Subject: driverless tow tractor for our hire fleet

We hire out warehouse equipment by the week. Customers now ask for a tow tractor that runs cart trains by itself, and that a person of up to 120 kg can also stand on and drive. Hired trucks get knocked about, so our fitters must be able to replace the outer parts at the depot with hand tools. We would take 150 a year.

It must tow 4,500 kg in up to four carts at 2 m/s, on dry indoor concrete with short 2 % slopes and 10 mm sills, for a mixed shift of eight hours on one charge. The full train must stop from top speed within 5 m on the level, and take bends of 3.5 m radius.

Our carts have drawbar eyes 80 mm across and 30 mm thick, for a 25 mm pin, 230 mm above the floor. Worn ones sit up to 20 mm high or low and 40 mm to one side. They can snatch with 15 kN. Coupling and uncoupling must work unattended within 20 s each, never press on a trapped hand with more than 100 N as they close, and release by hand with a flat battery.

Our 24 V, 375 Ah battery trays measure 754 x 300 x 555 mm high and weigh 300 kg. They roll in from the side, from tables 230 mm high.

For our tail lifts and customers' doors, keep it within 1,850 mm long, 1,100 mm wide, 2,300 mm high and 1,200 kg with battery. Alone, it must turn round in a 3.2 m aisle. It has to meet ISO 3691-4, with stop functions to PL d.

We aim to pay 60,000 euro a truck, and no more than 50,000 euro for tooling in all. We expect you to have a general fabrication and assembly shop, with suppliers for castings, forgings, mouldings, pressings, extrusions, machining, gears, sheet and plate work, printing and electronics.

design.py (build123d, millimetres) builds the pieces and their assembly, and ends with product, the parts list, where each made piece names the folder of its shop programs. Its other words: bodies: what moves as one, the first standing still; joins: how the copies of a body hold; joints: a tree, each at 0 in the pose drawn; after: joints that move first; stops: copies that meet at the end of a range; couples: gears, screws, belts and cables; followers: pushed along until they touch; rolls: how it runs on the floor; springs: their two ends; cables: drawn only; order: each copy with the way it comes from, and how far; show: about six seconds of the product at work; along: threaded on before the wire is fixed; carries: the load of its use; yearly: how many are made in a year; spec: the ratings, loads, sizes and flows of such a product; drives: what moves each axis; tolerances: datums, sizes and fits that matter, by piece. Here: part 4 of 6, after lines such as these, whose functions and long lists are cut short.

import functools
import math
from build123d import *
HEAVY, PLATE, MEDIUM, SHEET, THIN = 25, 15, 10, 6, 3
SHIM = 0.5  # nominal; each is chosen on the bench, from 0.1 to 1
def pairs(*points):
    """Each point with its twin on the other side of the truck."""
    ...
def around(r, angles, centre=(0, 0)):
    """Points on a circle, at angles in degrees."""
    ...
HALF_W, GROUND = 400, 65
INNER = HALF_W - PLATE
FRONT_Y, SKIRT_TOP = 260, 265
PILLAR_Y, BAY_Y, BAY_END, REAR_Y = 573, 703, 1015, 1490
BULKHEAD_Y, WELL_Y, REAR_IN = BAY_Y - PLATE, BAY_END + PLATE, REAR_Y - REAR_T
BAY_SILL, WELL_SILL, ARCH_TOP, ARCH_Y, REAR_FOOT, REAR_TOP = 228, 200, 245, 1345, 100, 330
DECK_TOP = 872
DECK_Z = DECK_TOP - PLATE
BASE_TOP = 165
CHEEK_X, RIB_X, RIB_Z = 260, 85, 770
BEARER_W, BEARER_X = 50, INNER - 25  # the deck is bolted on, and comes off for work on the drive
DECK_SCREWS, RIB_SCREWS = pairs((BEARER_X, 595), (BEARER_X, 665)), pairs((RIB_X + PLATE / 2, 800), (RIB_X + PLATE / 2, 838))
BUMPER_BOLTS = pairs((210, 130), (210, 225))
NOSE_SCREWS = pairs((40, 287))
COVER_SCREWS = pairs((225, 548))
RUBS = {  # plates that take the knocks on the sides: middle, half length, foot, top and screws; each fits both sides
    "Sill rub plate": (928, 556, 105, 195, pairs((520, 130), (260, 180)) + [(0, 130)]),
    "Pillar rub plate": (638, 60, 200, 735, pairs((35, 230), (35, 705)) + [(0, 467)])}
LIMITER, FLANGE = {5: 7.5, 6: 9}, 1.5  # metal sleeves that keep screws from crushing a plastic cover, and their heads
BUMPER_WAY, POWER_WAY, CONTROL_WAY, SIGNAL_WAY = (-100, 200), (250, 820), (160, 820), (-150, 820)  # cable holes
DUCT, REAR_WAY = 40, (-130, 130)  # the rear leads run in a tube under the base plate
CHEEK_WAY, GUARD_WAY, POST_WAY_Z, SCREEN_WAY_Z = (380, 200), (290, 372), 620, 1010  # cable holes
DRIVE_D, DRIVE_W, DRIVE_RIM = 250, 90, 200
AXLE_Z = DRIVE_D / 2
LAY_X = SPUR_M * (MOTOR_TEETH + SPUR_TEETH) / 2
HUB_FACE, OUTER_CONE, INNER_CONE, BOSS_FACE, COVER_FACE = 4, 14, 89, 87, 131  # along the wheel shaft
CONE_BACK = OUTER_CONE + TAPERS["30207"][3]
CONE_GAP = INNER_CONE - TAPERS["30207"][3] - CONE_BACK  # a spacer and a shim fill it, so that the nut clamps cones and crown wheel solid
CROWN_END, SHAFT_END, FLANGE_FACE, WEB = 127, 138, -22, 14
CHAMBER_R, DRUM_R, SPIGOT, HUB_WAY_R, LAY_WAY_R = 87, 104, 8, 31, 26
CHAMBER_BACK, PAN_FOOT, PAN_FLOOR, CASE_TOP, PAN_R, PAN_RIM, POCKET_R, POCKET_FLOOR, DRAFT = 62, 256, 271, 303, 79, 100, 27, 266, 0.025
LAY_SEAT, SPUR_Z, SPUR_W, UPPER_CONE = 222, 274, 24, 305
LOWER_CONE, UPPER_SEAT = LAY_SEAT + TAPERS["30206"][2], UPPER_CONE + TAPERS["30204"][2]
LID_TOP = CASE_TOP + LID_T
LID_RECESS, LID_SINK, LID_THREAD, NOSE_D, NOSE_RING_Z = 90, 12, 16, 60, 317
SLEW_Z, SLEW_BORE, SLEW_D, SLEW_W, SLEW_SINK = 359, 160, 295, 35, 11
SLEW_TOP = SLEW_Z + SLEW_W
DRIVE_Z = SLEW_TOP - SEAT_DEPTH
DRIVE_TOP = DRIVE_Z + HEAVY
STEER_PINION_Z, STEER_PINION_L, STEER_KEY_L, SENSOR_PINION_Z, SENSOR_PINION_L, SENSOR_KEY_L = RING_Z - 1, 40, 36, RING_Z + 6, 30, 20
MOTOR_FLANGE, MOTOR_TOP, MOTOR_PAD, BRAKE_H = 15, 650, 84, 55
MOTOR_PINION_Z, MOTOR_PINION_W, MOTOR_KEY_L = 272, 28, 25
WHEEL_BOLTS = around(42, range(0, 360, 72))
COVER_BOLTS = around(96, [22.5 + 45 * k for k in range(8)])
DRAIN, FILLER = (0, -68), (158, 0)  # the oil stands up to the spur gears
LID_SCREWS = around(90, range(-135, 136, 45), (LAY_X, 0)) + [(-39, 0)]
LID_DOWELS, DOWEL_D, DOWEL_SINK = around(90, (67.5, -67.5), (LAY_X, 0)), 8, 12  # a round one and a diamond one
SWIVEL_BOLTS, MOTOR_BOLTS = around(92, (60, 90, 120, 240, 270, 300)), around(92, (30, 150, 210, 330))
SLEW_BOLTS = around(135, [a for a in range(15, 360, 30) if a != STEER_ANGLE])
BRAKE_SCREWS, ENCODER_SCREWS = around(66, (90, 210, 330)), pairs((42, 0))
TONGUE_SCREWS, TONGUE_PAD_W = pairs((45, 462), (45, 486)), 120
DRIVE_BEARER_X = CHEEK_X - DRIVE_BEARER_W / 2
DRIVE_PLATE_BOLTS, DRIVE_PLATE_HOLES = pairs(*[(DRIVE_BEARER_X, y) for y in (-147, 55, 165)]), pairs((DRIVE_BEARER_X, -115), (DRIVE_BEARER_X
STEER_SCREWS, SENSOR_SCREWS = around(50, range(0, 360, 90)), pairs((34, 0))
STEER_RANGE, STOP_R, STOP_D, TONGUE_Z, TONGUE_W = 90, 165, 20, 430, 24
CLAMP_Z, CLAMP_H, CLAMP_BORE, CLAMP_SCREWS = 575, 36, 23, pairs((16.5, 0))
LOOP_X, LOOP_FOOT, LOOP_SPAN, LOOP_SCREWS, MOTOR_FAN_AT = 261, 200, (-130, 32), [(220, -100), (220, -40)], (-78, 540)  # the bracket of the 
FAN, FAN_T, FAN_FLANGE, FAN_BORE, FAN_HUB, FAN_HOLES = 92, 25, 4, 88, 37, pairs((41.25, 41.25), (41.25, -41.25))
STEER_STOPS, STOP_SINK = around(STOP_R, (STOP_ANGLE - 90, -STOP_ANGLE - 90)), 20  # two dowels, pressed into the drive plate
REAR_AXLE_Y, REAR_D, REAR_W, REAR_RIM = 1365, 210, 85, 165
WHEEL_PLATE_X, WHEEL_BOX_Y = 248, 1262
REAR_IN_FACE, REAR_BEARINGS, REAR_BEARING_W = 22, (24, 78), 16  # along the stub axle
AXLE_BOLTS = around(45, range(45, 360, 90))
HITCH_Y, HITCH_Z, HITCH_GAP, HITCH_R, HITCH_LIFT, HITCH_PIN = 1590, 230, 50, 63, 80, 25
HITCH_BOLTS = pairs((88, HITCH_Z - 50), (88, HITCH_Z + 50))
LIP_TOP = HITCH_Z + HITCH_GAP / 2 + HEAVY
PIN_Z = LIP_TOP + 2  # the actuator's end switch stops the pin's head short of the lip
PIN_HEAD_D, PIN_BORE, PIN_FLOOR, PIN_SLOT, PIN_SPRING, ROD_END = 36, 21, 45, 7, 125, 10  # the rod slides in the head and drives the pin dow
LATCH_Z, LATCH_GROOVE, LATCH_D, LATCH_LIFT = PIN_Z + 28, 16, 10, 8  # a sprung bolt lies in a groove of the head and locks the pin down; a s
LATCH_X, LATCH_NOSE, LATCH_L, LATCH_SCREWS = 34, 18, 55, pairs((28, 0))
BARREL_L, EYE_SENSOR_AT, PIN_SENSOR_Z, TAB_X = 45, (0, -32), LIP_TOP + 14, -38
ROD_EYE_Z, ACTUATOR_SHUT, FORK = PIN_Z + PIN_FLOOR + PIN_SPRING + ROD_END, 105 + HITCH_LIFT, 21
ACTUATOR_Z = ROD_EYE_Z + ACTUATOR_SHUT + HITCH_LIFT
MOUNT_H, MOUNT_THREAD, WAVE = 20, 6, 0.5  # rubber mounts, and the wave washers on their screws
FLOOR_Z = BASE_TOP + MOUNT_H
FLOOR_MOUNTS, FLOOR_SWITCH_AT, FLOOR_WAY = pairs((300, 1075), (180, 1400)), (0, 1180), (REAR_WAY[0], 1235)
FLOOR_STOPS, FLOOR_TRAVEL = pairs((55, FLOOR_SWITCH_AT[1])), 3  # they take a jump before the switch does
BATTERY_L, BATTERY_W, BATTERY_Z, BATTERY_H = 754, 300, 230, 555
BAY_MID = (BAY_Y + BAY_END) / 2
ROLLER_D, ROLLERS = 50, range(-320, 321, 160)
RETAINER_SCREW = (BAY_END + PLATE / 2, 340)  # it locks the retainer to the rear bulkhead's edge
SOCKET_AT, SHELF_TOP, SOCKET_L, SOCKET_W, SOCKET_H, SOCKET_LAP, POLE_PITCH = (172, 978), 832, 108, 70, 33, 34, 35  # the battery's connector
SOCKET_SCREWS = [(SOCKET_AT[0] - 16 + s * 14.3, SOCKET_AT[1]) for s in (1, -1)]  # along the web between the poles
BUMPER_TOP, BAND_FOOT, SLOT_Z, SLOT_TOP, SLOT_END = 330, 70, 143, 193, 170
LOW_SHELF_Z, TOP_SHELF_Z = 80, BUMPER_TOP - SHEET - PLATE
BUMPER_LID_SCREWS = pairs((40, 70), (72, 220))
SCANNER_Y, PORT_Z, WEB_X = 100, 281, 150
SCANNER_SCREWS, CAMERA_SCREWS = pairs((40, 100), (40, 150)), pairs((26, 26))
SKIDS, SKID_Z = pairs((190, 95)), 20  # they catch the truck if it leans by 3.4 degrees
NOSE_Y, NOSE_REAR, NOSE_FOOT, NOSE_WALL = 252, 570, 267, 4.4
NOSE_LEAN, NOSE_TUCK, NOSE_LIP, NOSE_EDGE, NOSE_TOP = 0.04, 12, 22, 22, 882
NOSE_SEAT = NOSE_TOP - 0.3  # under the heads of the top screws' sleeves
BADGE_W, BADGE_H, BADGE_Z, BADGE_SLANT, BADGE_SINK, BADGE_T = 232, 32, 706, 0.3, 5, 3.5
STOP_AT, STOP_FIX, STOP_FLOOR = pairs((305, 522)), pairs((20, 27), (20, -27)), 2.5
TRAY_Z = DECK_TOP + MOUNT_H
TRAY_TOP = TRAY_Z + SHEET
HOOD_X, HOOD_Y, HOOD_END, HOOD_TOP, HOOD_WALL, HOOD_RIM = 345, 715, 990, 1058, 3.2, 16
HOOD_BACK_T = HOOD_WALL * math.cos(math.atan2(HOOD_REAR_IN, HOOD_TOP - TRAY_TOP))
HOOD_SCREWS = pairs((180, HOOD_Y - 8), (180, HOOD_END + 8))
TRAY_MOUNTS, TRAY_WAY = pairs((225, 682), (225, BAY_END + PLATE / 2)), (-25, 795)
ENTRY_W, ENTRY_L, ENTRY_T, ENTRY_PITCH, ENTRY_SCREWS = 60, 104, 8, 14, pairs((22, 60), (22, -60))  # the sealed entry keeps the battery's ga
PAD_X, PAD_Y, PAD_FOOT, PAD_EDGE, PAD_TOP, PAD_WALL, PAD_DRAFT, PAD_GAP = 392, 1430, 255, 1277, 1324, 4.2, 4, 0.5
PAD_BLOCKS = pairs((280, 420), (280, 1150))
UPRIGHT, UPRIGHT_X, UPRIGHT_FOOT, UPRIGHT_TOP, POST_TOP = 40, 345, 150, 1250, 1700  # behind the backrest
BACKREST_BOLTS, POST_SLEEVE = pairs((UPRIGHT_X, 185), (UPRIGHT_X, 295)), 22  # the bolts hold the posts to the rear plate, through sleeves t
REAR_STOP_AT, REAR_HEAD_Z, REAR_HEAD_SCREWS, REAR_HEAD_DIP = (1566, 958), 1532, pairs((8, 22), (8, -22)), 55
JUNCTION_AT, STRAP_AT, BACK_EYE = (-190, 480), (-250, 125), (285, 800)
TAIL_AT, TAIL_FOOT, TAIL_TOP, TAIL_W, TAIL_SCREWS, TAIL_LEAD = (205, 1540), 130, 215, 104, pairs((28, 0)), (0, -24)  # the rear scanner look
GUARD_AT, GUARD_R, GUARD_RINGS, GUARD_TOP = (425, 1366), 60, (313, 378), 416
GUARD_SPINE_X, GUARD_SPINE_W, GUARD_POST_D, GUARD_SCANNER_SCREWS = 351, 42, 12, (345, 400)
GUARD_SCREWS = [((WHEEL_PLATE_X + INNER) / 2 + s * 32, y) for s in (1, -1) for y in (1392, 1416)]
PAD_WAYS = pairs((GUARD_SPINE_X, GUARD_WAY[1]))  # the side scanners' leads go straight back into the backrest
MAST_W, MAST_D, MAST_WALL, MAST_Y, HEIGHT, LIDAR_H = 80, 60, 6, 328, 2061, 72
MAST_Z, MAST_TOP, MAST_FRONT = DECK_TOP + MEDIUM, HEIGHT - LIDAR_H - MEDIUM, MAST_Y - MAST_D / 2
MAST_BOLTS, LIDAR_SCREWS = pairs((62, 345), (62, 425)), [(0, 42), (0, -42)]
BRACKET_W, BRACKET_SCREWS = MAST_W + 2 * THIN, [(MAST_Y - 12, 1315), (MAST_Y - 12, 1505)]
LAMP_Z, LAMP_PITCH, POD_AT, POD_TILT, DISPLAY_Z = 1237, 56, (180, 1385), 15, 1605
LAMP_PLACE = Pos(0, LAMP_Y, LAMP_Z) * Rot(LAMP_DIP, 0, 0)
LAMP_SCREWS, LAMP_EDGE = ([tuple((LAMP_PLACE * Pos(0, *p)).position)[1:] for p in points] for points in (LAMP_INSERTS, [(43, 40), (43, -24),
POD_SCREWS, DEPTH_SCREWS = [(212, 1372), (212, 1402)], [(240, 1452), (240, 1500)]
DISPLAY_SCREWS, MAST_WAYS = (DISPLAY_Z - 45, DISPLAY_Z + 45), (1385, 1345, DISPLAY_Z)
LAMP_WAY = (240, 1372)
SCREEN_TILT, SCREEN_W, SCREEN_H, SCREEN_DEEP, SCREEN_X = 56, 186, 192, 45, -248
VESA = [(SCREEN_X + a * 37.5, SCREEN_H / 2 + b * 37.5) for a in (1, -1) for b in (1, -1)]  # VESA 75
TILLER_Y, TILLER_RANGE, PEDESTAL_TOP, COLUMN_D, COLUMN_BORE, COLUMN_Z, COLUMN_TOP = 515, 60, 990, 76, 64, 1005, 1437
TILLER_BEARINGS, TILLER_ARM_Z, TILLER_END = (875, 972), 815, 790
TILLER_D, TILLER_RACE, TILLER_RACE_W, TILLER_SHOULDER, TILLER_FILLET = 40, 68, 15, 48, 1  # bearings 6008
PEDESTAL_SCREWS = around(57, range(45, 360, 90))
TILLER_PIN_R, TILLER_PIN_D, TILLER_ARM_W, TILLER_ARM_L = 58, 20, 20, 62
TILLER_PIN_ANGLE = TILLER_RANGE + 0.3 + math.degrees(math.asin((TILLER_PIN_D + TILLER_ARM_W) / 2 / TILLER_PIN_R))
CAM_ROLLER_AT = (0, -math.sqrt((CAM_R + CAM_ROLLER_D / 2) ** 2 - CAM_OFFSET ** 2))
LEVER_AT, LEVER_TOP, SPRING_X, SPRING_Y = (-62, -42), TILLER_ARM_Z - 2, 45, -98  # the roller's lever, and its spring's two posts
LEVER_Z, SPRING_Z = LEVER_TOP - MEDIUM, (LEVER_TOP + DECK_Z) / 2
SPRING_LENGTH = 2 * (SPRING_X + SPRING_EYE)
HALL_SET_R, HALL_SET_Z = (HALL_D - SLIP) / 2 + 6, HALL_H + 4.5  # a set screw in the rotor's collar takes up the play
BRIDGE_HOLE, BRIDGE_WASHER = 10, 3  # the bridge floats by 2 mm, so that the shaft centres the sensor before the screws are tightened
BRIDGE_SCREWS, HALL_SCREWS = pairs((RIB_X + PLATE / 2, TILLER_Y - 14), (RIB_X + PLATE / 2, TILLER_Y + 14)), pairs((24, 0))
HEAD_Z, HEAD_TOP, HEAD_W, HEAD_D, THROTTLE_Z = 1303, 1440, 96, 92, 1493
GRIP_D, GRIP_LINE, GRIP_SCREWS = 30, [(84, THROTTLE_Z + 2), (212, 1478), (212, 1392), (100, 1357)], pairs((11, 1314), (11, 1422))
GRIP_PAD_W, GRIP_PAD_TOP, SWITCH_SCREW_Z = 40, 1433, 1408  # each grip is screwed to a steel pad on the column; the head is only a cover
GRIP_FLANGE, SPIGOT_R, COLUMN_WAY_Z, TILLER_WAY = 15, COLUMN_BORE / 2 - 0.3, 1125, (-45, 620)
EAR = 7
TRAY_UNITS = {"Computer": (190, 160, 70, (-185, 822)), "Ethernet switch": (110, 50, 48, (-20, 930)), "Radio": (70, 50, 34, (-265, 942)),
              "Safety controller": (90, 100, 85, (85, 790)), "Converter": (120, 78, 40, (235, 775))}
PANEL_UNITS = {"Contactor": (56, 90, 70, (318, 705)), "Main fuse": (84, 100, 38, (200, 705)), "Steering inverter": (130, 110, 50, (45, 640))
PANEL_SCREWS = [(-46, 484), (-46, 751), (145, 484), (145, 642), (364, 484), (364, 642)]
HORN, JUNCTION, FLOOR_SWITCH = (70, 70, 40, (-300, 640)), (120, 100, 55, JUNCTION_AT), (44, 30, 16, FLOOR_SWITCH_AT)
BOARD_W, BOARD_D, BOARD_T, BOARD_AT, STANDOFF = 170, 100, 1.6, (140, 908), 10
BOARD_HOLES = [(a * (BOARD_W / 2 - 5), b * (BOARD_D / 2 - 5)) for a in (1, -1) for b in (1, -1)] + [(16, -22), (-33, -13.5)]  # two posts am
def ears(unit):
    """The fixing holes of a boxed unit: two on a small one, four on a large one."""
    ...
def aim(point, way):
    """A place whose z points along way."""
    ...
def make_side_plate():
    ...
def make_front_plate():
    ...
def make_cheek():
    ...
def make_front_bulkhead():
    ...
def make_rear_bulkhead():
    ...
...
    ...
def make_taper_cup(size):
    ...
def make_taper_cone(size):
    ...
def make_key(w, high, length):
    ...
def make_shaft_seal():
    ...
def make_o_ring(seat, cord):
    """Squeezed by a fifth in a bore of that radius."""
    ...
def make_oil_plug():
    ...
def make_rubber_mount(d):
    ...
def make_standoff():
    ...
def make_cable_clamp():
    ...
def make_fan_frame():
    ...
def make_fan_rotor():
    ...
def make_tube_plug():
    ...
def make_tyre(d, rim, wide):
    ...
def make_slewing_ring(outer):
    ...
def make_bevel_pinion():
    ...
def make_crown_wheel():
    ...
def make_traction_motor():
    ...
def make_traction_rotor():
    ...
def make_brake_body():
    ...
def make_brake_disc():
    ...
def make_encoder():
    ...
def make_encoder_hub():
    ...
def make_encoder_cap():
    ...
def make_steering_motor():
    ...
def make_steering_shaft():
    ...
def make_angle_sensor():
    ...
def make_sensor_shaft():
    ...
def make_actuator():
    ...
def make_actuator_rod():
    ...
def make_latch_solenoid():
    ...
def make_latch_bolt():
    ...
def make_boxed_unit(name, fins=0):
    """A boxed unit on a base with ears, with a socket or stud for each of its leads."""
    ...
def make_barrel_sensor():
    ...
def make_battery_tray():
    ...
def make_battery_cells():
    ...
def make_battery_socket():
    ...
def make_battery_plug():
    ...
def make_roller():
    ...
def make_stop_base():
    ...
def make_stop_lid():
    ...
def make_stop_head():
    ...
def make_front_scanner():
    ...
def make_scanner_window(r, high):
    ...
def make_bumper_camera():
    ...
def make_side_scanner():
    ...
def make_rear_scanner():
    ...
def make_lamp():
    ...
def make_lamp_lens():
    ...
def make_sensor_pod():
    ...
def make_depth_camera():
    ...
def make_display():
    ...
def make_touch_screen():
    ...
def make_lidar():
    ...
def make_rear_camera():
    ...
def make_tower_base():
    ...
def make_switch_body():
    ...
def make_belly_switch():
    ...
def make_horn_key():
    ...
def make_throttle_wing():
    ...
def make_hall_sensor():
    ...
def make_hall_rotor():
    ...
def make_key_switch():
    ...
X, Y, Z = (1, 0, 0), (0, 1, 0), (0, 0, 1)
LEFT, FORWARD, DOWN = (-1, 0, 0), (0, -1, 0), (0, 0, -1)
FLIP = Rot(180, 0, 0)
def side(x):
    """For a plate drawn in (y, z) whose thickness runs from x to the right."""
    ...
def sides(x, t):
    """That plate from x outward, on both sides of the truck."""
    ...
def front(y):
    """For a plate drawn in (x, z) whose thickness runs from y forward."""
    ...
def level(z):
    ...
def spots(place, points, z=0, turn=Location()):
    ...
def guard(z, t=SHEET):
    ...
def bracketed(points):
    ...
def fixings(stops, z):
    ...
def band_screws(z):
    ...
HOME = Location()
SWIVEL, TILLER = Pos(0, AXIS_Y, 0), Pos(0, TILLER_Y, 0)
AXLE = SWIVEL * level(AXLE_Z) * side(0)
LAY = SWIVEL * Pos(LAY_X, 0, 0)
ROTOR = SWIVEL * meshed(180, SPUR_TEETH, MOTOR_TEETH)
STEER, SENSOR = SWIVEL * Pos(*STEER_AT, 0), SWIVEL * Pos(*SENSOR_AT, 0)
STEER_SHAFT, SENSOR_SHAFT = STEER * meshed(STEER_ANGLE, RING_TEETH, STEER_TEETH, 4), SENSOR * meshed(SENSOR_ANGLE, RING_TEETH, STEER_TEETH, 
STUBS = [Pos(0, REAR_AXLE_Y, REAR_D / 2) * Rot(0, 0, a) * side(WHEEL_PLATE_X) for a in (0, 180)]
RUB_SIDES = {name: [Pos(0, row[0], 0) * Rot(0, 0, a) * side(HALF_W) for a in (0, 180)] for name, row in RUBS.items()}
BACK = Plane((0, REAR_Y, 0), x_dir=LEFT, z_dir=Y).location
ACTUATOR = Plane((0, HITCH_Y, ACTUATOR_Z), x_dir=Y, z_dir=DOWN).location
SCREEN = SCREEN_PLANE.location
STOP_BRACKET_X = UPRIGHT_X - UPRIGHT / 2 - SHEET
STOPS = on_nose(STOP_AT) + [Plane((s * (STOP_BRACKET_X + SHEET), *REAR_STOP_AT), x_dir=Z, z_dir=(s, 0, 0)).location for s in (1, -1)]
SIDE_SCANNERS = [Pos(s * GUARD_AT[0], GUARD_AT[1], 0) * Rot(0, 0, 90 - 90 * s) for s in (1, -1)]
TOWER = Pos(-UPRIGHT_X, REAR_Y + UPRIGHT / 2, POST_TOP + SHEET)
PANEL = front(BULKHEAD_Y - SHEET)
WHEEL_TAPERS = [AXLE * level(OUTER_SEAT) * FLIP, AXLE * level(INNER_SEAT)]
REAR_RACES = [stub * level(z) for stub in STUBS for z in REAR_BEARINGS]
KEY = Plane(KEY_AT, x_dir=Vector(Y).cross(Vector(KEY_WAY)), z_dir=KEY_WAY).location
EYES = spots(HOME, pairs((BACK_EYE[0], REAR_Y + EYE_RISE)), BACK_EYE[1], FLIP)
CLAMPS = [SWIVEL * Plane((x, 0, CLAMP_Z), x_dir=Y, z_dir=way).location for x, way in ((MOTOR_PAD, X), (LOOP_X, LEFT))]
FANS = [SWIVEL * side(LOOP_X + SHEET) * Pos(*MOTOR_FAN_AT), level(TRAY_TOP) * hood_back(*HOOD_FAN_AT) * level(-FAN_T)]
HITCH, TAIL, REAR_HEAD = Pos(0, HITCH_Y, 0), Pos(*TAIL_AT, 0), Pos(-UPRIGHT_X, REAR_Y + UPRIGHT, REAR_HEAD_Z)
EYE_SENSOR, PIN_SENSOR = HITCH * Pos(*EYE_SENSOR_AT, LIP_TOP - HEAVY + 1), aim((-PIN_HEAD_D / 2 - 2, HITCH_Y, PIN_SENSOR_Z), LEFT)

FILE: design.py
LATCH, LEVER_PIVOT, CAM_ROLLER = HITCH * level(LATCH_Z) * side(LATCH_X), TILLER * Pos(*LEVER_AT, LEVER_Z), TILLER * Pos(*CAM_ROLLER_AT, LEVER_TOP)
GRIP_PADS = [TILLER * Rot(0, 0, a) * side(COLUMN_D / 2) for a in (0, 180)]
BADGE_FACE = NOSE_Y + NOSE_LEAN * (BADGE_Z - BUMPER_TOP) + BADGE_SINK - 0.15

PLACES = {
    "Side plate": sides(INNER, PLATE), "Front plate": [front(FRONT_Y + PLATE)], "Cheek": sides(CHEEK_X, PLATE), "Front bulkhead": [front(BAY_Y)], "Rear bulkhead": [front(WELL_Y)],
    "Base plate": [level(BASE_TOP - PLATE)], "Drive plate": [SWIVEL * level(DRIVE_Z)], "Deck": [level(DECK_Z)], "Deck rib": sides(RIB_X, PLATE), "Roller rail": [front(BAY_Y + PLATE), front(BAY_END)],
    "Wheel plate": sides(WHEEL_PLATE_X - PLATE, PLATE), "Wheel cover": [Pos(WHEEL_PLATE_X, 0, 0), Pos(-INNER, 0, 0)], "Rear plate": [front(REAR_Y)],
    "Deck bearer": spots(HOME, pairs((BEARER_X, 0)), DECK_Z - HEAVY), "Socket shelf": [Pos(*SOCKET_AT, SHELF_TOP - MEDIUM)], "Cable duct": [front(REAR_IN) * Pos(*REAR_WAY)], "Scanner roof": [TAIL],
    "Cable eye": EYES, "Floor stop": spots(HOME, FLOOR_STOPS, BASE_TOP),
    "Drive bearer": spots(SWIVEL, pairs((DRIVE_BEARER_X, 0)), DRIVE_Z - HEAVY), "Steering stop": spots(SWIVEL, STEER_STOPS, DRIVE_TOP - STOP_SINK),
    "Tiller stop": spots(TILLER, around(TILLER_PIN_R, (90 + TILLER_PIN_ANGLE, 90 - TILLER_PIN_ANGLE)), TILLER_ARM_Z),
    "Spring post": [TILLER * Pos(SPRING_X, SPRING_Y, DECK_Z) * FLIP, TILLER * Pos(-SPRING_X, SPRING_Y, LEVER_TOP)], "Lever post": [LEVER_PIVOT], "Lever bush": [LEVER_PIVOT], "Lever circlip": [LEVER_PIVOT * FLIP],
    "Centring lever": [TILLER * level(LEVER_Z)], "Cam roller": [CAM_ROLLER], "Roller nut, thread lock": [CAM_ROLLER * level(-MEDIUM) * FLIP],
    "Backrest plate": [front(REAR_Y)], "Backrest pad": [HOME], "Pad block": spots(front(PAD_Y + PAD_WALL), PAD_BLOCKS, turn=FLIP),
    "Upright": [Pos(UPRIGHT_X, REAR_Y + UPRIGHT / 2, UPRIGHT_FOOT)], "Rear post": [Pos(-UPRIGHT_X, REAR_Y + UPRIGHT / 2, UPRIGHT_FOOT)], "Post cap": [TOWER * level(-SHEET)],
    "Post sleeve": spots(BACK, BACKREST_BOLTS), **RUB_SIDES,
    "Tube plug": [Pos(UPRIGHT_X, REAR_Y + UPRIGHT / 2, UPRIGHT_TOP)], "Stop bracket": [at * Pos(*REAR_STOP_AT) for at in sides(STOP_BRACKET_X, SHEET)],
    "Actuator lug": [at * Pos(HITCH_Y, ACTUATOR_Z) for at in sides(FORK / 2, SHEET)],

    "Guard base": guard(ARCH_TOP), "Guard top": guard(GUARD_TOP), "Guard ring": guard(GUARD_RINGS[0]) + guard(GUARD_RINGS[1]),
    "Guard spine": [front(GUARD_AT[1] - 10) * Pos(s * GUARD_SPINE_X, 0) for s in (1, -1)], "Guard post": spots(level(GUARD_RINGS[0] + SHEET), pairs(*around(51.5, [-20], GUARD_AT))),
    "Side scanner": SIDE_SCANNERS, "Side scanner window": [at * level(GUARD_RINGS[0] + 7) for at in SIDE_SCANNERS], "Rear scanner": [TAIL], "Rear scanner window": [TAIL * level(TAIL_FOOT)],
    "Lower shelf": [level(LOW_SHELF_Z)], "Upper shelf": [level(TOP_SHELF_Z)], "Bumper back": [front(FRONT_Y)], "Bumper web": sides(WEB_X, PLATE),
    "Upper band": [HOME], "Lower band": [HOME], "Bumper lid": [level(BUMPER_TOP - SHEET)], "Skid": spots(HOME, SKIDS, SKID_Z),
    "Front scanner": [HOME], "Front scanner window": [Pos(0, SCANNER_Y, SLOT_TOP + 2)], "Bumper camera": [HOME],
    "Nose cover": [HOME], "Badge": [Pos(0, BADGE_FACE, BADGE_Z) * Rot(-math.degrees(NOSE_LEAN), 0, 0)], "Cover pad": spots(HOME, COVER_SCREWS, DECK_TOP), "Hood": [level(TRAY_TOP)],
    "Stop button base": STOPS, "Stop button lid": STOPS, "Stop button head": STOPS,
    "Gear case": [SWIVEL], "Case lid": [SWIVEL * level(CASE_TOP)], "Case cover": [AXLE * level(COVER_FACE)], "Cover O-ring": [AXLE * level(COVER_FACE - 4)],
    "Drain plug": [AXLE * Pos(*DRAIN, COVER_FACE + 15)], "Filler plug": [SWIVEL * Pos(*FILLER, LID_TOP)], "Motor O-ring": [SWIVEL * level(NOSE_RING_Z)],
    "Crown shim": [AXLE * level(INNER_CONE)], "Lower shim": [LAY * level(LAY_SEAT - SHIM)], "Upper shim": [LAY * level(UPPER_SEAT)], "Shaft seal": [AXLE * level(HUB_FACE)],
    "Lid dowel": spots(SWIVEL, LID_DOWELS[:1], CASE_TOP - DOWEL_SINK), "Diamond dowel": spots(SWIVEL, LID_DOWELS[1:], CASE_TOP - DOWEL_SINK),
    "Cone spacer": [AXLE * level(CONE_BACK)], "Preload shim": [AXLE * level(CONE_BACK + CONE_GAP - SHIM)],
    "Wheel shaft": [AXLE], "Drive hub": [AXLE], "Drive tyre": [AXLE], "Crown wheel": [AXLE * level(LAY_X)],
    "Wheel bearing cup": WHEEL_TAPERS, "Wheel bearing cone": WHEEL_TAPERS, "Lock nut": [AXLE * level(CROWN_END)] + [stub * level(REAR_BEARINGS[1] + REAR_BEARING_W) for stub in STUBS],
    "Bevel pinion shaft": [LAY * level(AXLE_Z)], "Spur gear": [LAY * level(SPUR_Z)], "Gear spacer": [LAY * level(LOWER_CONE)],
    "Lower bearing cup": [LAY * level(LAY_SEAT)], "Lower bearing cone": [LAY * level(LAY_SEAT)], "Upper bearing cup": [LAY * level(UPPER_SEAT) * FLIP], "Upper bearing cone": [LAY * level(UPPER_SEAT) * FLIP],
    "Ring gear": [SWIVEL * level(LID_TOP)], "Slewing outer ring": [SWIVEL * level(SLEW_Z)], "Slewing inner ring": [SWIVEL * level(SLEW_Z)],
    "Traction motor": [SWIVEL], "Traction rotor": [ROTOR], "Motor pinion": [ROTOR * level(MOTOR_PINION_Z)], "Motor key": [ROTOR * Pos(4.5, 0, MOTOR_PINION_Z + MOTOR_PINION_W / 2)],
    "Pinion circlip": [ROTOR * level(MOTOR_PINION_Z - 1)], "Brake body": [SWIVEL * level(MOTOR_TOP)], "Brake disc": [ROTOR * level(MOTOR_TOP)], "Brake key": [ROTOR * Pos(6.5, 0, MOTOR_TOP + 13)],
    "Traction encoder": [SWIVEL * level(MOTOR_TOP + BRAKE_H)], "Encoder hub": [ROTOR * level(MOTOR_TOP + BRAKE_H)], "Encoder cap": [SWIVEL * level(MOTOR_TOP + BRAKE_H)],
    "Stop tongue": [SWIVEL], "Loop bracket": [SWIVEL], "Cable clamp": CLAMPS, "Fan frame": FANS, "Fan rotor": FANS, "Fan nut": spots(FANS[0], FAN_HOLES, FAN_FLANGE) + spots(FANS[1], FAN_HOLES, FAN_T - FAN_FLANGE, FLIP),
    "Steering motor": [STEER * level(DRIVE_TOP)], "Steering motor shaft": [STEER_SHAFT * level(DRIVE_TOP)], "Steering pinion": [STEER_SHAFT * level(STEER_PINION_Z)],
    "Steering key": [STEER_SHAFT * Pos(6.5, 0, STEER_PINION_Z + STEER_PINION_L / 2)], "Steering circlip": [STEER_SHAFT * level(STEER_PINION_Z) * FLIP],
    "Steering angle sensor": [SENSOR * level(DRIVE_TOP)], "Angle sensor shaft": [SENSOR_SHAFT * level(DRIVE_TOP)], "Sensor pinion": [SENSOR_SHAFT * level(SENSOR_PINION_Z)],
    "Sensor key": [SENSOR_SHAFT * Pos(3.2, 0, SENSOR_PINION_Z + SENSOR_PINION_L / 2)], "Sensor circlip": [SENSOR_SHAFT * level(SENSOR_PINION_Z) * FLIP],
    "Stub axle": STUBS, "Rear hub": STUBS, "Rear tyre": [stub * level(REAR_IN_FACE + REAR_W / 2) for stub in STUBS], "Wheel spacer": [stub * level(REAR_BEARINGS[0] + REAR_BEARING_W) for stub in STUBS],
    "Rear bearing inner ring": REAR_RACES, "Rear bearing outer ring": REAR_RACES,
    "Hitch plate": [front(REAR_Y + HEAVY)], "Hitch lip": [HITCH * level(HITCH_Z - HITCH_GAP / 2 - HEAVY), HITCH * level(LIP_TOP) * Rot(0, 180, 0)], "Hitch throat": [HITCH * level(HITCH_Z - HITCH_GAP / 2)],
    "Sensor tab": [HITCH * side(TAB_X - SHEET)], "Drawbar sensor": [EYE_SENSOR], "Pin sensor": [PIN_SENSOR],
    "Sensor nut": [HITCH * Pos(*EYE_SENSOR_AT, LIP_TOP), aim((TAB_X - SHEET, HITCH_Y, PIN_SENSOR_Z), LEFT), aim((TAB_X, HITCH_Y, PIN_SENSOR_Z), X)],
    "Hitch pin": [HITCH * level(PIN_Z)], "Hitch spring": [HITCH * level(PIN_Z + PIN_FLOOR)], "Rod pin": [aim((-PIN_HEAD_D / 2, HITCH_Y, ROD_EYE_Z), X)], "Hitch washer": spots(BACK, HITCH_BOLTS, HEAVY),
    "Latch tab": [LATCH * level(-MEDIUM)], "Latch solenoid": [LATCH], "Latch bolt": [LATCH],
    "Hitch actuator": [ACTUATOR], "Actuator rod": [ACTUATOR * level(HITCH_LIFT)], "Actuator nut": [aim((-FORK / 2 - SHEET, HITCH_Y, ACTUATOR_Z), LEFT)],
    "Floor plate": [level(FLOOR_Z)], "Floor mat": [level(FLOOR_Z + SHEET)], "Floor mount": spots(HOME, FLOOR_MOUNTS, BASE_TOP), "Floor switch": [Pos(*FLOOR_SWITCH_AT, BASE_TOP)],
    "Retainer": sides(INNER, PLATE), "Retainer tongue": sides(INNER - SHEET, SHEET), "Battery roller": [aim((x, BAY_MID, BATTERY_Z - ROLLER_D / 2), Y) for x in ROLLERS],
    "Battery tray": [Pos(0, BAY_MID, BATTERY_Z)], "Battery cells": [Pos(0, BAY_MID, BATTERY_Z)], "Battery socket": [Pos(*SOCKET_AT, SHELF_TOP)],
    "Battery plug": [Pos(*SOCKET_AT, SHELF_TOP)],
    "Mast": [Pos(0, MAST_Y, MAST_Z)], "Mast foot": [level(DECK_TOP)], "Mast gusset": [at * Pos(MAST_Y + MAST_D / 2, MAST_Z) for at in sides(17, MEDIUM)], "Mast cap": [Pos(0, MAST_Y, MAST_TOP)],
    "Sensor bracket": sides(MAST_W / 2, THIN), "Blue lamp": [LAMP_PLACE], "Lamp lens": spots(LAMP_PLACE * front(0), pairs((LAMP_PITCH / 2, 0))), "Sensor pod": [HOME], "Depth camera": [HOME], "Status display": [HOME],
    "Screen arm": [SCREEN], "Screen housing": [SCREEN * Pos(SCREEN_X, SCREEN_H / 2)], "Touch screen": [SCREEN * Pos(SCREEN_X, SCREEN_H / 2, 2)],
    "Lidar": [Pos(0, MAST_Y, MAST_TOP + MEDIUM)], "Lidar window": [Pos(0, MAST_Y, MAST_TOP + MEDIUM + 20)], "Rear camera": [REAR_HEAD],
    "Signal tower": [TOWER], "Red tower lens": [TOWER * level(125)], "Blue tower lens": [TOWER * level(170)], "Amber tower lens": [TOWER * level(215)],
    "Pedestal": [TILLER * level(DECK_TOP)], "Tiller bearing inner ring": [TILLER * level(z) for z in TILLER_BEARINGS], "Tiller bearing outer ring": [TILLER * level(z) for z in TILLER_BEARINGS],
    "Tiller shaft": [TILLER], "Bearing spacer": [TILLER * level(TILLER_BEARINGS[0] + TILLER_RACE_W)], "Tiller spacer": [TILLER * level(TILLER_ARM_Z + PLATE)], "Tiller arm": [TILLER * level(TILLER_ARM_Z)], "Tiller nut": [TILLER * level(TILLER_ARM_Z) * FLIP],
    "Centring spring": [TILLER * side(-SPRING_LENGTH / 2) * Pos(SPRING_Y, SPRING_Z)], "Sensor bridge": [TILLER * level(RIB_Z - SHEET)], "Bridge washer": spots(HOME, BRIDGE_SCREWS, RIB_Z - SHEET, FLIP),
    "Tiller sensor": [TILLER * level(RIB_Z)], "Tiller sensor rotor": [TILLER * level(RIB_Z)], "Grip pad": GRIP_PADS,
    "Tiller column": [TILLER * level(COLUMN_Z)], "Column collar": [TILLER * level(PEDESTAL_TOP + 3)], "Tiller head": [TILLER], "Grip": [TILLER, TILLER * Rot(0, 0, 180)],
    "Tiller switch body": [TILLER], "Belly switch": [TILLER], "Horn key": [TILLER], "Throttle wing": [TILLER * level(THROTTLE_Z) * Rot(0, 0, a) * side(HEAD_W / 2 + 2) for a in (0, 180)],
    "Tray": [level(TRAY_Z)], "Tray mount": spots(HOME, TRAY_MOUNTS, DECK_TOP), "Power panel": [front(BULKHEAD_Y)], "Relay board": [Pos(*BOARD_AT, TRAY_TOP + STANDOFF)],
    "Board standoff": spots(Pos(*BOARD_AT), BOARD_HOLES, TRAY_TOP), "Key switch": [KEY], "Key switch nut": [KEY * level(-HOOD_WALL) * FLIP],
    "Stop insert": fixings(STOPS[:2], 0), "Mount washer": spots(HOME, FLOOR_MOUNTS, FLOOR_Z + SHEET) + spots(HOME, TRAY_MOUNTS, TRAY_TOP),
    "Nose front sleeve": spots(front(FRONT_Y), NOSE_SCREWS, NOSE_WALL), "Nose top sleeve": spots(HOME, COVER_SCREWS, NOSE_SEAT), "Hood sleeve": spots(HOME, HOOD_SCREWS, TRAY_TOP + HOOD_WALL),
    "Frame grommet": [*spots(front(BULKHEAD_Y), (POWER_WAY, SIGNAL_WAY)), aim((-CHEEK_X - PLATE, *CHEEK_WAY), LEFT), Pos(0, MAST_Y, DECK_Z) * FLIP,
                      front(FRONT_Y + PLATE) * Pos(*BUMPER_WAY) * FLIP, front(FRONT_Y - PLATE) * Pos(*BUMPER_WAY), front(BULKHEAD_Y) * Pos(*CONTROL_WAY)],
    "Small grommet": [*[eye * level(PLATE) for eye in EYES], front(BULKHEAD_Y) * Pos(*REAR_WAY), Pos(*FLOOR_WAY, BASE_TOP), front(REAR_Y) * Pos(*REAR_WAY) * FLIP,
                      Pos(*TILLER_WAY, DECK_TOP), *spots(HOME, STOP_AT, DECK_Z, FLIP)],
    "Cable entry": [Pos(*TRAY_WAY, TRAY_TOP)],
    "Mast grommet": [*[front(MAST_FRONT) * Pos(0, z) for z in MAST_WAYS[:2]], aim((-UPRIGHT_X, REAR_Y + UPRIGHT, POST_WAY_Z), Y), aim((-MAST_W / 2, MAST_Y, SCREEN_WAY_Z), LEFT),
                     aim((0, TILLER_Y + COLUMN_D / 2, COLUMN_WAY_Z), Y), *spots(BACK, pairs(GUARD_WAY)), *spots(front(PAD_Y), PAD_WAYS), TAIL * Pos(*TAIL_LEAD, TAIL_TOP + SHEET)],
    "Lead grommet": [*[stop * level(-SHEET) * FLIP for stop in STOPS[2:]], aim((BRACKET_W / 2, *LAMP_WAY), X)],
    "Horn": [front(BULKHEAD_Y) * Pos(*HORN[3])], "Junction box": [BACK * Pos(-JUNCTION_AT[0], JUNCTION_AT[1])], "Static strap": [BACK * Pos(-STRAP_AT[0], STRAP_AT[1])],
    **{name: [Pos(*unit[3], TRAY_TOP)] for name, unit in TRAY_UNITS.items()}, **{name: [PANEL * Pos(*unit[3])] for name, unit in PANEL_UNITS.items()},
}

CAP, BUTTON, SUNK, SET = "ISO4762", "ISO7380", "ISO10642", "ISO4026"
SCREWS = {  # name: standard, thread, length, places
    "Axle bolt, thread lock": (CAP, 10, 30, [at for stub in STUBS for at in spots(stub, AXLE_BOLTS, -PLATE, FLIP)]),
    "Drive plate bolt, thread lock": (CAP, 12, 50, spots(SWIVEL, DRIVE_PLATE_BOLTS, DRIVE_TOP)),
    "Wheel bolt, thread lock": (CAP, 12, 30, spots(AXLE, WHEEL_BOLTS, FLANGE_FACE - WEB, FLIP)),
    "Case cover screw": (CAP, 6, 20, spots(AXLE, COVER_BOLTS, COVER_FACE + 10)),
    "Case lid screw": (CAP, 8, 25, spots(SWIVEL, LID_SCREWS, LID_TOP - LID_SINK)),
    "Swivel bolt, thread lock": (CAP, 10, 70, spots(SWIVEL, SWIVEL_BOLTS, SLEW_TOP - SLEW_SINK)),
    "Motor bolt, thread lock": (CAP, 10, 100, spots(SWIVEL, MOTOR_BOLTS, SLEW_TOP + MOTOR_FLANGE)),
    "Slewing ring bolt": (CAP, 10, 45, spots(SWIVEL, SLEW_BOLTS, DRIVE_TOP)),
    "Brake screw": (CAP, 6, 70, spots(SWIVEL, BRAKE_SCREWS, MOTOR_TOP + BRAKE_H)),
    "Encoder screw": (CAP, 4, 12, spots(SWIVEL, ENCODER_SCREWS, MOTOR_TOP + BRAKE_H + 4)),
    "Tongue screw, thread lock": (CAP, 6, 16, spots(SWIVEL * front(-MOTOR_PAD), TONGUE_SCREWS, SHEET)),
    "Loop bracket screw": (CAP, 8, 20, spots(SWIVEL, LOOP_SCREWS, DRIVE_TOP + SHEET)),
    "Clamp screw, thread lock": (CAP, 6, 45, [at for clamp in CLAMPS for at in spots(clamp, CLAMP_SCREWS, CLAMP_H)]),
    "Fan screw": (BUTTON, 4, 16, spots(FANS[0], FAN_HOLES, -SHEET, FLIP) + spots(FANS[1], FAN_HOLES, FAN_T + HOOD_BACK_T)),
    "Deck screw, thread lock": (SUNK, 10, 35, spots(HOME, DECK_SCREWS, DECK_TOP)),
    "Rib screw, thread lock": (CAP, 8, 30, spots(front(BAY_Y), RIB_SCREWS, turn=FLIP)),
    "Steering motor screw": (CAP, 8, 25, spots(STEER, STEER_SCREWS, DRIVE_TOP + 10)),
    "Angle sensor screw": (CAP, 5, 16, spots(SENSOR, SENSOR_SCREWS, DRIVE_TOP + EAR)),
    "Encoder set screw, thread lock": (SET, 4, 6, [ROTOR * level(MOTOR_TOP + BRAKE_H + 37.5) * side(16)]),
    "Hitch bolt": (CAP, 16, 45, spots(BACK, HITCH_BOLTS, HEAVY + 3)),
    "Latch screw, thread lock": (CAP, 5, 16, spots(LATCH, LATCH_SCREWS, EAR)),
    "Actuator bolt": (CAP, 6, 45, [aim((FORK / 2 + SHEET, HITCH_Y, ACTUATOR_Z), X)]),
    "Floor screw": (BUTTON, 6, 12, spots(HOME, FLOOR_MOUNTS, FLOOR_Z + SHEET + WAVE)),
    "Floor switch screw": (CAP, 5, 16, spots(HOME, ears(FLOOR_SWITCH), BASE_TOP + EAR)),
    "Socket screw": (CAP, 6, 45, spots(HOME, SOCKET_SCREWS, SHELF_TOP + SOCKET_H)),
    "Panel screw, thread lock": (CAP, 8, 20, spots(PANEL, PANEL_SCREWS)),
    "Power unit screw": (CAP, 5, 12, spots(PANEL, [p for unit in PANEL_UNITS.values() for p in ears(unit)], EAR)),
    "Horn screw": (CAP, 5, 16, spots(front(BULKHEAD_Y), ears(HORN), EAR)),
    "Tray screw": (BUTTON, 6, 12, spots(HOME, TRAY_MOUNTS, TRAY_TOP + WAVE)),
    "Tray unit screw": (CAP, 5, 12, spots(HOME, [p for unit in TRAY_UNITS.values() for p in ears(unit)], TRAY_TOP + EAR)),
    "Entry screw": (CAP, 5, 16, spots(Pos(*TRAY_WAY), ENTRY_SCREWS, TRAY_TOP + ENTRY_T)),
    "Board screw": (CAP, 3, 6, spots(Pos(*BOARD_AT), BOARD_HOLES, TRAY_TOP + STANDOFF + BOARD_T)),
    "Hood screw": (BUTTON, 5, 12, spots(HOME, HOOD_SCREWS, TRAY_TOP + HOOD_WALL + FLANGE)),
    "Pedestal screw": (CAP, 8, 25, spots(TILLER, PEDESTAL_SCREWS, DECK_TOP + 10)),
    "Bridge screw": (CAP, 6, 16, spots(HOME, BRIDGE_SCREWS, RIB_Z - SHEET - BRIDGE_WASHER, FLIP)),
    "Sensor set screw, thread lock": (SET, 4, 6, [aim((0, TILLER_Y - HALL_SET_R, RIB_Z + HALL_SET_Z), (0, -1, 0))]),
    "Tiller sensor screw": (CAP, 5, 12, spots(TILLER, HALL_SCREWS, RIB_Z + EAR)),
    "Switch screw": (SUNK, 5, 25, [pad * Pos(0, SWITCH_SCREW_Z, MEDIUM) for pad in GRIP_PADS]),
    "Grip screw, thread lock": (SUNK, 6, 25, [at for pad in GRIP_PADS for at in spots(pad, GRIP_SCREWS, MEDIUM + GRIP_FLANGE)]),
    "Mast bolt": (CAP, 10, 25, spots(HOME, MAST_BOLTS, MAST_Z)),
    "Bracket screw, thread lock": (BUTTON, 6, 10, bracketed(BRACKET_SCREWS)),
    "Mast sensor screw": (BUTTON, 5, 12, bracketed(LAMP_SCREWS + POD_SCREWS + DEPTH_SCREWS)),
    "Display screw, thread lock": (CAP, 6, 16, [aim((0, MAST_FRONT + MAST_WALL, z), Y) for z in DISPLAY_SCREWS]),
    "Arm screw": (BUTTON, 6, 12, [aim(p - Vector(SHEET, 0, 0), LEFT) for p in arm_threads()]),
    "Screen screw": (CAP, 4, 16, spots(SCREEN, VESA, -SHEET, FLIP)),
    "Lidar screw": (CAP, 6, 16, spots(Pos(0, MAST_Y, 0), LIDAR_SCREWS, MAST_TOP, FLIP)),
    "Rear camera screw, thread lock": (CAP, 4, 10, spots(REAR_HEAD * front(0), REAR_HEAD_SCREWS, THIN)),
    "Rear scanner screw": (BUTTON, 6, 16, spots(TAIL, TAIL_SCREWS, TAIL_TOP + SHEET)),
    "Tower screw": (CAP, 5, 12, spots(TOWER, pairs((30, 0)), EAR)),
    "Nose stop screw": (CAP, 4, 8, fixings(STOPS[:2], STOP_FLOOR)),
    "Rear stop screw": (CAP, 4, 8, fixings(STOPS[2:], STOP_FLOOR)),
    "Junction screw": (CAP, 5, 12, [aim((x, REAR_Y + EAR, z), Y) for x, z in ears(JUNCTION)]),
    "Strap screw": (BUTTON, 6, 16, [aim((STRAP_AT[0], REAR_Y + 4, STRAP_AT[1]), Y)]),
    "Pad screw": (BUTTON, 6, 20, spots(BACK, PAD_BLOCKS)),
    "Backrest bolt, thread lock": (CAP, 12, 55, spots(BACK, BACKREST_BOLTS, UPRIGHT)),
    "Retainer screw": (BUTTON, 8, 30, [aim((s * HALF_W, *RETAINER_SCREW), (s, 0, 0)) for s in (1, -1)]),
    "Rub plate screw": (SUNK, 6, 16, [at for name, places in RUB_SIDES.items() for place in places for at in spots(place, RUBS[name][4], SHEET)]),
    "Guard screw, thread lock": (BUTTON, 6, 12, spots(HOME, pairs(*GUARD_SCREWS), ARCH_TOP + SHEET)),
    "Side scanner screw": (BUTTON, 6, 30, spots(front(GUARD_AT[1] - 10), pairs(*[(GUARD_SPINE_X, z) for z in GUARD_SCANNER_SCREWS]), PLATE)),
    "Nose front screw": (BUTTON, 6, 16, spots(front(FRONT_Y), NOSE_SCREWS, NOSE_WALL + FLANGE)),
    "Nose top screw": (BUTTON, 6, 25, spots(HOME, COVER_SCREWS, NOSE_SEAT + FLANGE)),
    "Bumper bolt": (CAP, 12, 30, spots(front(FRONT_Y), BUMPER_BOLTS, PLATE)),
    "Skid bolt": (CAP, 12, 30, spots(HOME, SKIDS, LOW_SHELF_Z - PLATE, FLIP)),
    "Scanner screw": (SUNK, 6, 25, spots(HOME, SCANNER_SCREWS + CAMERA_SCREWS, BUMPER_TOP - SHEET)),
    "Band screw": (BUTTON, 6, 16, band_screws(TOP_SHELF_Z + PLATE / 2) + band_screws(LOW_SHELF_Z + PLATE / 2)),
    "Bumper lid screw": (BUTTON, 6, 16, spots(HOME, BUMPER_LID_SCREWS, BUMPER_TOP)),
}
PLACES.update({name: row[3] for name, row in SCREWS.items()})


def copies(name, piece):
    return [place * piece for place in PLACES[name]]


def screws(name):
    return copies(name, make_screw(*SCREWS[name][:3]))


if __name__ == "__main__":
    assembly = Compound(children=[
        *copies("Side plate", make_side_plate()),  # Side plate
        *copies("Front plate", make_front_plate()),  # Front plate
        *copies("Cheek", make_cheek()),  # Cheek
        *copies("Front bulkhead", make_front_bulkhead()),  # Front bulkhead
        *copies("Rear bulkhead", make_rear_bulkhead()),  # Rear bulkhead
        *copies("Base plate", make_base_plate()),  # Base plate
        *copies("Drive plate", make_drive_plate()),  # Drive plate
        *copies("Deck", make_deck()),  # Deck
        *copies("Deck rib", make_deck_rib()),  # Deck rib
        *copies("Deck bearer", make_deck_bearer()),  # Deck bearer
        *copies("Socket shelf", make_socket_shelf()),  # Socket shelf
        *copies("Cable duct", make_cable_duct()),  # Cable duct
        *copies("Roller rail", make_roller_rail()),  # Roller rail
        *copies("Wheel plate", make_wheel_plate()),  # Wheel plate
        *copies("Wheel cover", make_wheel_cover()),  # Wheel cover
        *copies("Rear plate", make_rear_plate()),  # Rear plate
        *copies("Cable eye", make_cable_eye()),  # Cable eye
        *copies("Floor stop", make_floor_stop()),  # Floor stop
        *copies("Drive bearer", make_drive_bearer()),  # Drive bearer
        *copies("Steering stop", make_ring(0, STOP_D, 50)),  # Steering stop
        *copies("Tiller stop", make_tiller_stop()),  # Tiller stop
        *copies("Spring post", make_spring_post()),  # Spring post
        *copies("Lever post", make_lever_post()),  # Lever post
        *copies("Backrest plate", make_backrest_plate()),  # Backrest plate
        *copies("Backrest pad", make_backrest_pad()),  # Backrest pad
        *copies("Pad block", make_pad_block()),  # Pad block
        *copies("Upright", make_upright()),  # Upright
        *copies("Rear post", make_rear_post()),  # Rear post
        *copies("Post sleeve", make_post_sleeve()),  # Post sleeve
        *copies("Sill rub plate", make_rub_plate("Sill rub plate")),  # Sill rub plate
        *copies("Pillar rub plate", make_rub_plate("Pillar rub plate")),  # Pillar rub plate
        *copies("Post cap", make_post_cap()),  # Post cap
        *copies("Tube plug", make_tube_plug()),  # Tube plug
        *copies("Stop bracket", make_stop_bracket()),  # Stop bracket
        *copies("Actuator lug", make_actuator_lug()),  # Actuator lug
        *copies("Scanner roof", make_scanner_roof()),  # Scanner roof
        *copies("Guard base", make_guard_base()),  # Guard base
        *copies("Guard top", make_guard_top()),  # Guard top
        *copies("Guard ring", make_guard_ring()),  # Guard ring
        *copies("Guard spine", make_guard_spine()),  # Guard spine
        *copies("Guard post", make_guard_post()),  # Guard post
        *copies("Side scanner", make_side_scanner()),  # Side scanner
        *copies("Side scanner window", make_scanner_window(40, 60)),  # Side scanner window
        *copies("Rear scanner", make_rear_scanner()),  # Rear scanner
        *copies("Rear scanner window", make_scanner_window(40, 60)),  # Rear scanner window
        *copies("Lower shelf", make_lower_shelf()),  # Lower shelf
        *copies("Upper shelf", make_upper_shelf()),  # Upper shelf
        *copies("Bumper back", make_bumper_back()),  # Bumper back
        *copies("Bumper web", make_bumper_web()),  # Bumper web
        *copies("Upper band", make_upper_band()),  # Upper band
        *copies("Lower band", make_lower_band()),  # Lower band
        *copies("Bumper lid", make_bumper_lid()),  # Bumper lid
        *copies("Skid", make_skid()),  # Skid
        *copies("Front scanner", make_front_scanner()),  # Front scanner

        *copies("Front scanner window", make_scanner_window(52, 50)),  # Front scanner window
        *copies("Bumper camera", make_bumper_camera()),  # Bumper camera
        *copies("Nose cover", make_nose_cover()),  # Nose cover
        *copies("Badge", make_badge()),  # Badge
        *copies("Cover pad", make_cover_pad()),  # Cover pad
        *copies("Hood", make_hood()),  # Hood
        *copies("Stop button base", make_stop_base()),  # Stop button base
        *copies("Stop button lid", make_stop_lid()),  # Stop button lid
        *copies("Stop button head", make_stop_head()),  # Stop button head
        *copies("Gear case", make_gear_case()),  # Gear case
        *copies("Case lid", make_case_lid()),  # Case lid
        *copies("Case cover", make_case_cover()),  # Case cover
        *copies("Cover O-ring", make_o_ring(CHAMBER_R, 3)),  # Cover O-ring
        *copies("Drain plug", make_oil_plug()),  # Drain plug
        *copies("Filler plug", make_oil_plug()),  # Filler plug
        *copies("Motor O-ring", make_o_ring(NOSE_D / 2, 2)),  # Motor O-ring
        *copies("Crown shim", make_ring(35.1, 44.8, SHIM)),  # Crown shim
        *copies("Cone spacer", make_cone_spacer()),  # Cone spacer
        *copies("Preload shim", make_ring(35.1, 44.8, SHIM)),  # Preload shim
        *copies("Lower shim", make_ring(50.1, 61.8, SHIM)),  # Lower shim
        *copies("Upper shim", make_ring(37.1, 46.8, SHIM)),  # Upper shim
        *copies("Lid dowel", make_ring(0, DOWEL_D, 2 * DOWEL_SINK)),  # Lid dowel
        *copies("Diamond dowel", make_diamond_dowel()),  # Diamond dowel
        *copies("Shaft seal", make_shaft_seal()),  # Shaft seal
        *copies("Wheel shaft", make_wheel_shaft()),  # Wheel shaft
        *copies("Drive hub", make_drive_hub()),  # Drive hub
        *copies("Drive tyre", make_tyre(DRIVE_D, DRIVE_RIM, DRIVE_W)),  # Drive tyre
        *copies("Crown wheel", make_crown_wheel()),  # Crown wheel
        *copies("Wheel bearing cup", make_taper_cup("30207")),  # Wheel bearing cup
        *copies("Wheel bearing cone", make_taper_cone("30207")),  # Wheel bearing cone
        *copies("Lock nut", make_lock_nut()),  # Lock nut
        *copies("Bevel pinion shaft", make_bevel_pinion()),  # Bevel pinion shaft
        *copies("Spur gear", make_spur_gear()),  # Spur gear
        *copies("Gear spacer", make_gear_spacer()),  # Gear spacer
        *copies("Lower bearing cup", make_taper_cup("30206")),  # Lower bearing cup
        *copies("Lower bearing cone", make_taper_cone("30206")),  # Lower bearing cone
        *copies("Upper bearing cup", make_taper_cup("30204")),  # Upper bearing cup
        *copies("Upper bearing cone", make_taper_cone("30204")),  # Upper bearing cone
        *copies("Ring gear", make_ring_gear()),  # Ring gear
        *copies("Slewing outer ring", make_slewing_ring(True)),  # Slewing outer ring
        *copies("Slewing inner ring", make_slewing_ring(False)),  # Slewing inner ring
        *copies("Traction motor", make_traction_motor()),  # Traction motor
        *copies("Traction rotor", make_traction_rotor()),  # Traction rotor
        *copies("Motor pinion", make_motor_pinion()),  # Motor pinion
        *copies("Motor key", make_key(5, 5, MOTOR_KEY_L)),  # Motor key
        *copies("Pinion circlip", make_circlip(15)),  # Pinion circlip
        *copies("Brake body", make_brake_body()),  # Brake body
        *copies("Brake disc", make_brake_disc()),  # Brake disc
        *copies("Brake key", make_key(6, 6, 20)),  # Brake key
        *copies("Traction encoder", make_encoder()),  # Traction encoder
        *copies("Encoder hub", make_encoder_hub()),  # Encoder hub
        *copies("Encoder cap", make_encoder_cap()),  # Encoder cap
        *copies("Stop tongue", make_stop_tongue()),  # Stop tongue
        *copies("Loop bracket", make_loop_bracket()),  # Loop bracket
        *copies("Cable clamp", make_cable_clamp()),  # Cable clamp
        *copies("Fan frame", make_fan_frame()),  # Fan frame
        *copies("Fan rotor", make_fan_rotor()),  # Fan rotor
        *copies("Fan nut", make_nylon_nut(4, 7, 3.2, 5)),  # Fan nut
        *copies("Steering motor", make_steering_motor()),  # Steering motor
        *copies("Steering motor shaft", make_steering_shaft()),  # Steering motor shaft
        *copies("Steering pinion", make_steering_pinion()),  # Steering pinion
        *copies("Steering key", make_key(6, 6, STEER_KEY_L)),  # Steering key
        *copies("Steering circlip", make_circlip(20)),  # Steering circlip
        *copies("Steering angle sensor", make_angle_sensor()),  # Steering angle sensor
        *copies("Angle sensor shaft", make_sensor_shaft()),  # Angle sensor shaft
        *copies("Sensor pinion", make_sensor_pinion()),  # Sensor pinion
        *copies("Sensor key", make_key(3, 3, SENSOR_KEY_L)),  # Sensor key
        *copies("Sensor circlip", make_circlip(10)),  # Sensor circlip
        *copies("Stub axle", make_stub_axle()),  # Stub axle
        *copies("Rear hub", make_rear_hub()),  # Rear hub
        *copies("Rear tyre", make_tyre(REAR_D, REAR_RIM, REAR_W)),  # Rear tyre
        *copies("Wheel spacer", make_wheel_spacer()),  # Wheel spacer
        *copies("Rear bearing inner ring", make_ball_race(30, 62, REAR_BEARING_W, False)),  # Rear bearing inner ring
        *copies("Rear bearing outer ring", make_ball_race(30, 62, REAR_BEARING_W, True)),  # Rear bearing outer ring
        *copies("Hitch plate", make_hitch_plate()),  # Hitch plate
        *copies("Hitch lip", make_hitch_lip()),  # Hitch lip
        *copies("Hitch throat", make_hitch_throat()),  # Hitch throat
        *copies("Sensor tab", make_sensor_tab()),  # Sensor tab
        *copies("Latch tab", make_latch_tab()),  # Latch tab
        *copies("Latch solenoid", make_latch_solenoid()),  # Latch solenoid
        *copies("Latch bolt", make_latch_bolt()),  # Latch bolt
        *copies("Drawbar sensor", make_barrel_sensor()),  # Drawbar sensor
        *copies("Pin sensor", make_barrel_sensor()),  # Pin sensor
        *copies("Sensor nut", make_thin_nut(12, 18, 6)),  # Sensor nut
        *copies("Hitch pin", make_hitch_pin()),  # Hitch pin
        *copies("Hitch spring", make_hitch_spring()),  # Hitch spring
        *copies("Rod pin", make_ring(3.6, 6, PIN_HEAD_D)),  # Rod pin
        *copies("Hitch washer", make_ring(17, 30, 3)),  # Hitch washer
        *copies("Hitch actuator", make_actuator()),  # Hitch actuator
        *copies("Actuator rod", make_actuator_rod()),  # Actuator rod
        *copies("Actuator nut", make_nylon_nut(6, 10, 5.2, 7)),  # Actuator nut
        *copies("Floor plate", make_floor_plate()),  # Floor plate
        *copies("Floor mat", make_floor_mat()),  # Floor mat
        *copies("Floor mount", make_rubber_mount(25)),  # Floor mount
        *copies("Floor switch", make_boxed_unit("Floor switch")),  # Floor switch
        *copies("Retainer", make_retainer()),  # Retainer
        *copies("Retainer tongue", make_retainer_tongue()),  # Retainer tongue
        *copies("Battery roller", make_roller()),  # Battery roller
        *copies("Battery tray", make_battery_tray()),  # Battery tray
        *copies("Battery cells", make_battery_cells()),  # Battery cells
        *copies("Battery socket", make_battery_socket()),  # Battery socket
        *copies("Battery plug", make_battery_plug()),  # Battery plug
        *copies("Mast", make_mast()),  # Mast
        *copies("Mast foot", make_mast_foot()),  # Mast foot
        *copies("Mast gusset", make_mast_gusset()),  # Mast gusset
        *copies("Mast cap", make_mast_cap()),  # Mast cap
        *copies("Sensor bracket", make_sensor_bracket()),  # Sensor bracket
        *copies("Blue lamp", make_lamp()),  # Blue lamp
        *copies("Lamp lens", make_lamp_lens()),  # Lamp lens
        *copies("Sensor pod", make_sensor_pod()),  # Sensor pod
        *copies("Depth camera", make_depth_camera()),  # Depth camera
        *copies("Status display", make_display()),  # Status display
        *copies("Screen arm", make_screen_arm()),  # Screen arm
        *copies("Screen housing", make_screen_housing()),  # Screen housing
        *copies("Touch screen", make_touch_screen()),  # Touch screen
        *copies("Lidar", make_lidar()),  # Lidar
        *copies("Lidar window", make_ring(60, 101, 38)),  # Lidar window
        *copies("Rear camera", make_rear_camera()),  # Rear camera
        *copies("Signal tower", make_tower_base()),  # Signal tower
        *copies("Red tower lens", make_ring(30, 50, 44.6)),  # Red tower lens
        *copies("Blue tower lens", make_ring(30, 50, 44.6)),  # Blue tower lens
        *copies("Amber tower lens", make_ring(30, 50, 44.6)),  # Amber tower lens
        *copies("Pedestal", make_pedestal()),  # Pedestal
        *copies("Tiller bearing inner ring", make_ball_race(TILLER_D, TILLER_RACE, TILLER_RACE_W, False)),  # Tiller bearing inner ring
        *copies("Tiller bearing outer ring", make_ball_race(TILLER_D, TILLER_RACE, TILLER_RACE_W, True)),  # Tiller bearing outer ring
        *copies("Tiller shaft", make_tiller_shaft()),  # Tiller shaft
        *copies("Bearing spacer", make_bearing_spacer()),  # Bearing spacer
        *copies("Tiller spacer", make_tiller_spacer()),  # Tiller spacer
        *copies("Tiller arm", make_tiller_arm()),  # Tiller arm
        *copies("Tiller nut", make_nylon_nut(16, 24, 14.8, 19.6)),  # Tiller nut
        *copies("Centring lever", make_centring_lever()),  # Centring lever
        *copies("Lever bush", make_ring(10.02, 12, MEDIUM)),  # Lever bush
        *copies("Lever circlip", make_circlip(10)),  # Lever circlip
        *copies("Cam roller", make_cam_roller()),  # Cam roller
        *copies("Roller nut, thread lock", make_thin_nut(6, 10, 5.2)),  # Roller nut, thread lock
        *copies("Centring spring", make_centring_spring()),  # Centring spring
        *copies("Sensor bridge", make_sensor_bridge()),  # Sensor bridge
        *copies("Tiller sensor", make_hall_sensor()),  # Tiller sensor
        *copies("Tiller sensor rotor", make_hall_rotor()),  # Tiller sensor rotor
        *copies("Bridge washer", make_ring(6.4, 17, BRIDGE_WASHER)),  # Bridge washer
        *copies("Grip pad", make_grip_pad()),  # Grip pad
        *copies("Tiller column", make_tiller_column()),  # Tiller column
        *copies("Column collar", make_column_collar()),  # Column collar
        *copies("Tiller head", make_tiller_head()),  # Tiller head
        *copies("Grip", make_grip()),  # Grip
        *copies("Tiller switch body", make_switch_body()),  # Tiller switch body
        *copies("Belly switch", make_belly_switch()),  # Belly switch
        *copies("Horn key", make_horn_key()),  # Horn key
        *copies("Throttle wing", make_throttle_wing()),  # Throttle wing
        *copies("Tray", make_tray()),  # Tray
        *copies("Tray mount", make_rubber_mount(20)),  # Tray mount
        *copies("Power panel", make_power_panel()),  # Power panel
        *copies("Relay board", make_relay_board()),  # Relay board
        *copies("Board standoff", make_standoff()),  # Board standoff
        *copies("Key switch", make_key_switch()),  # Key switch
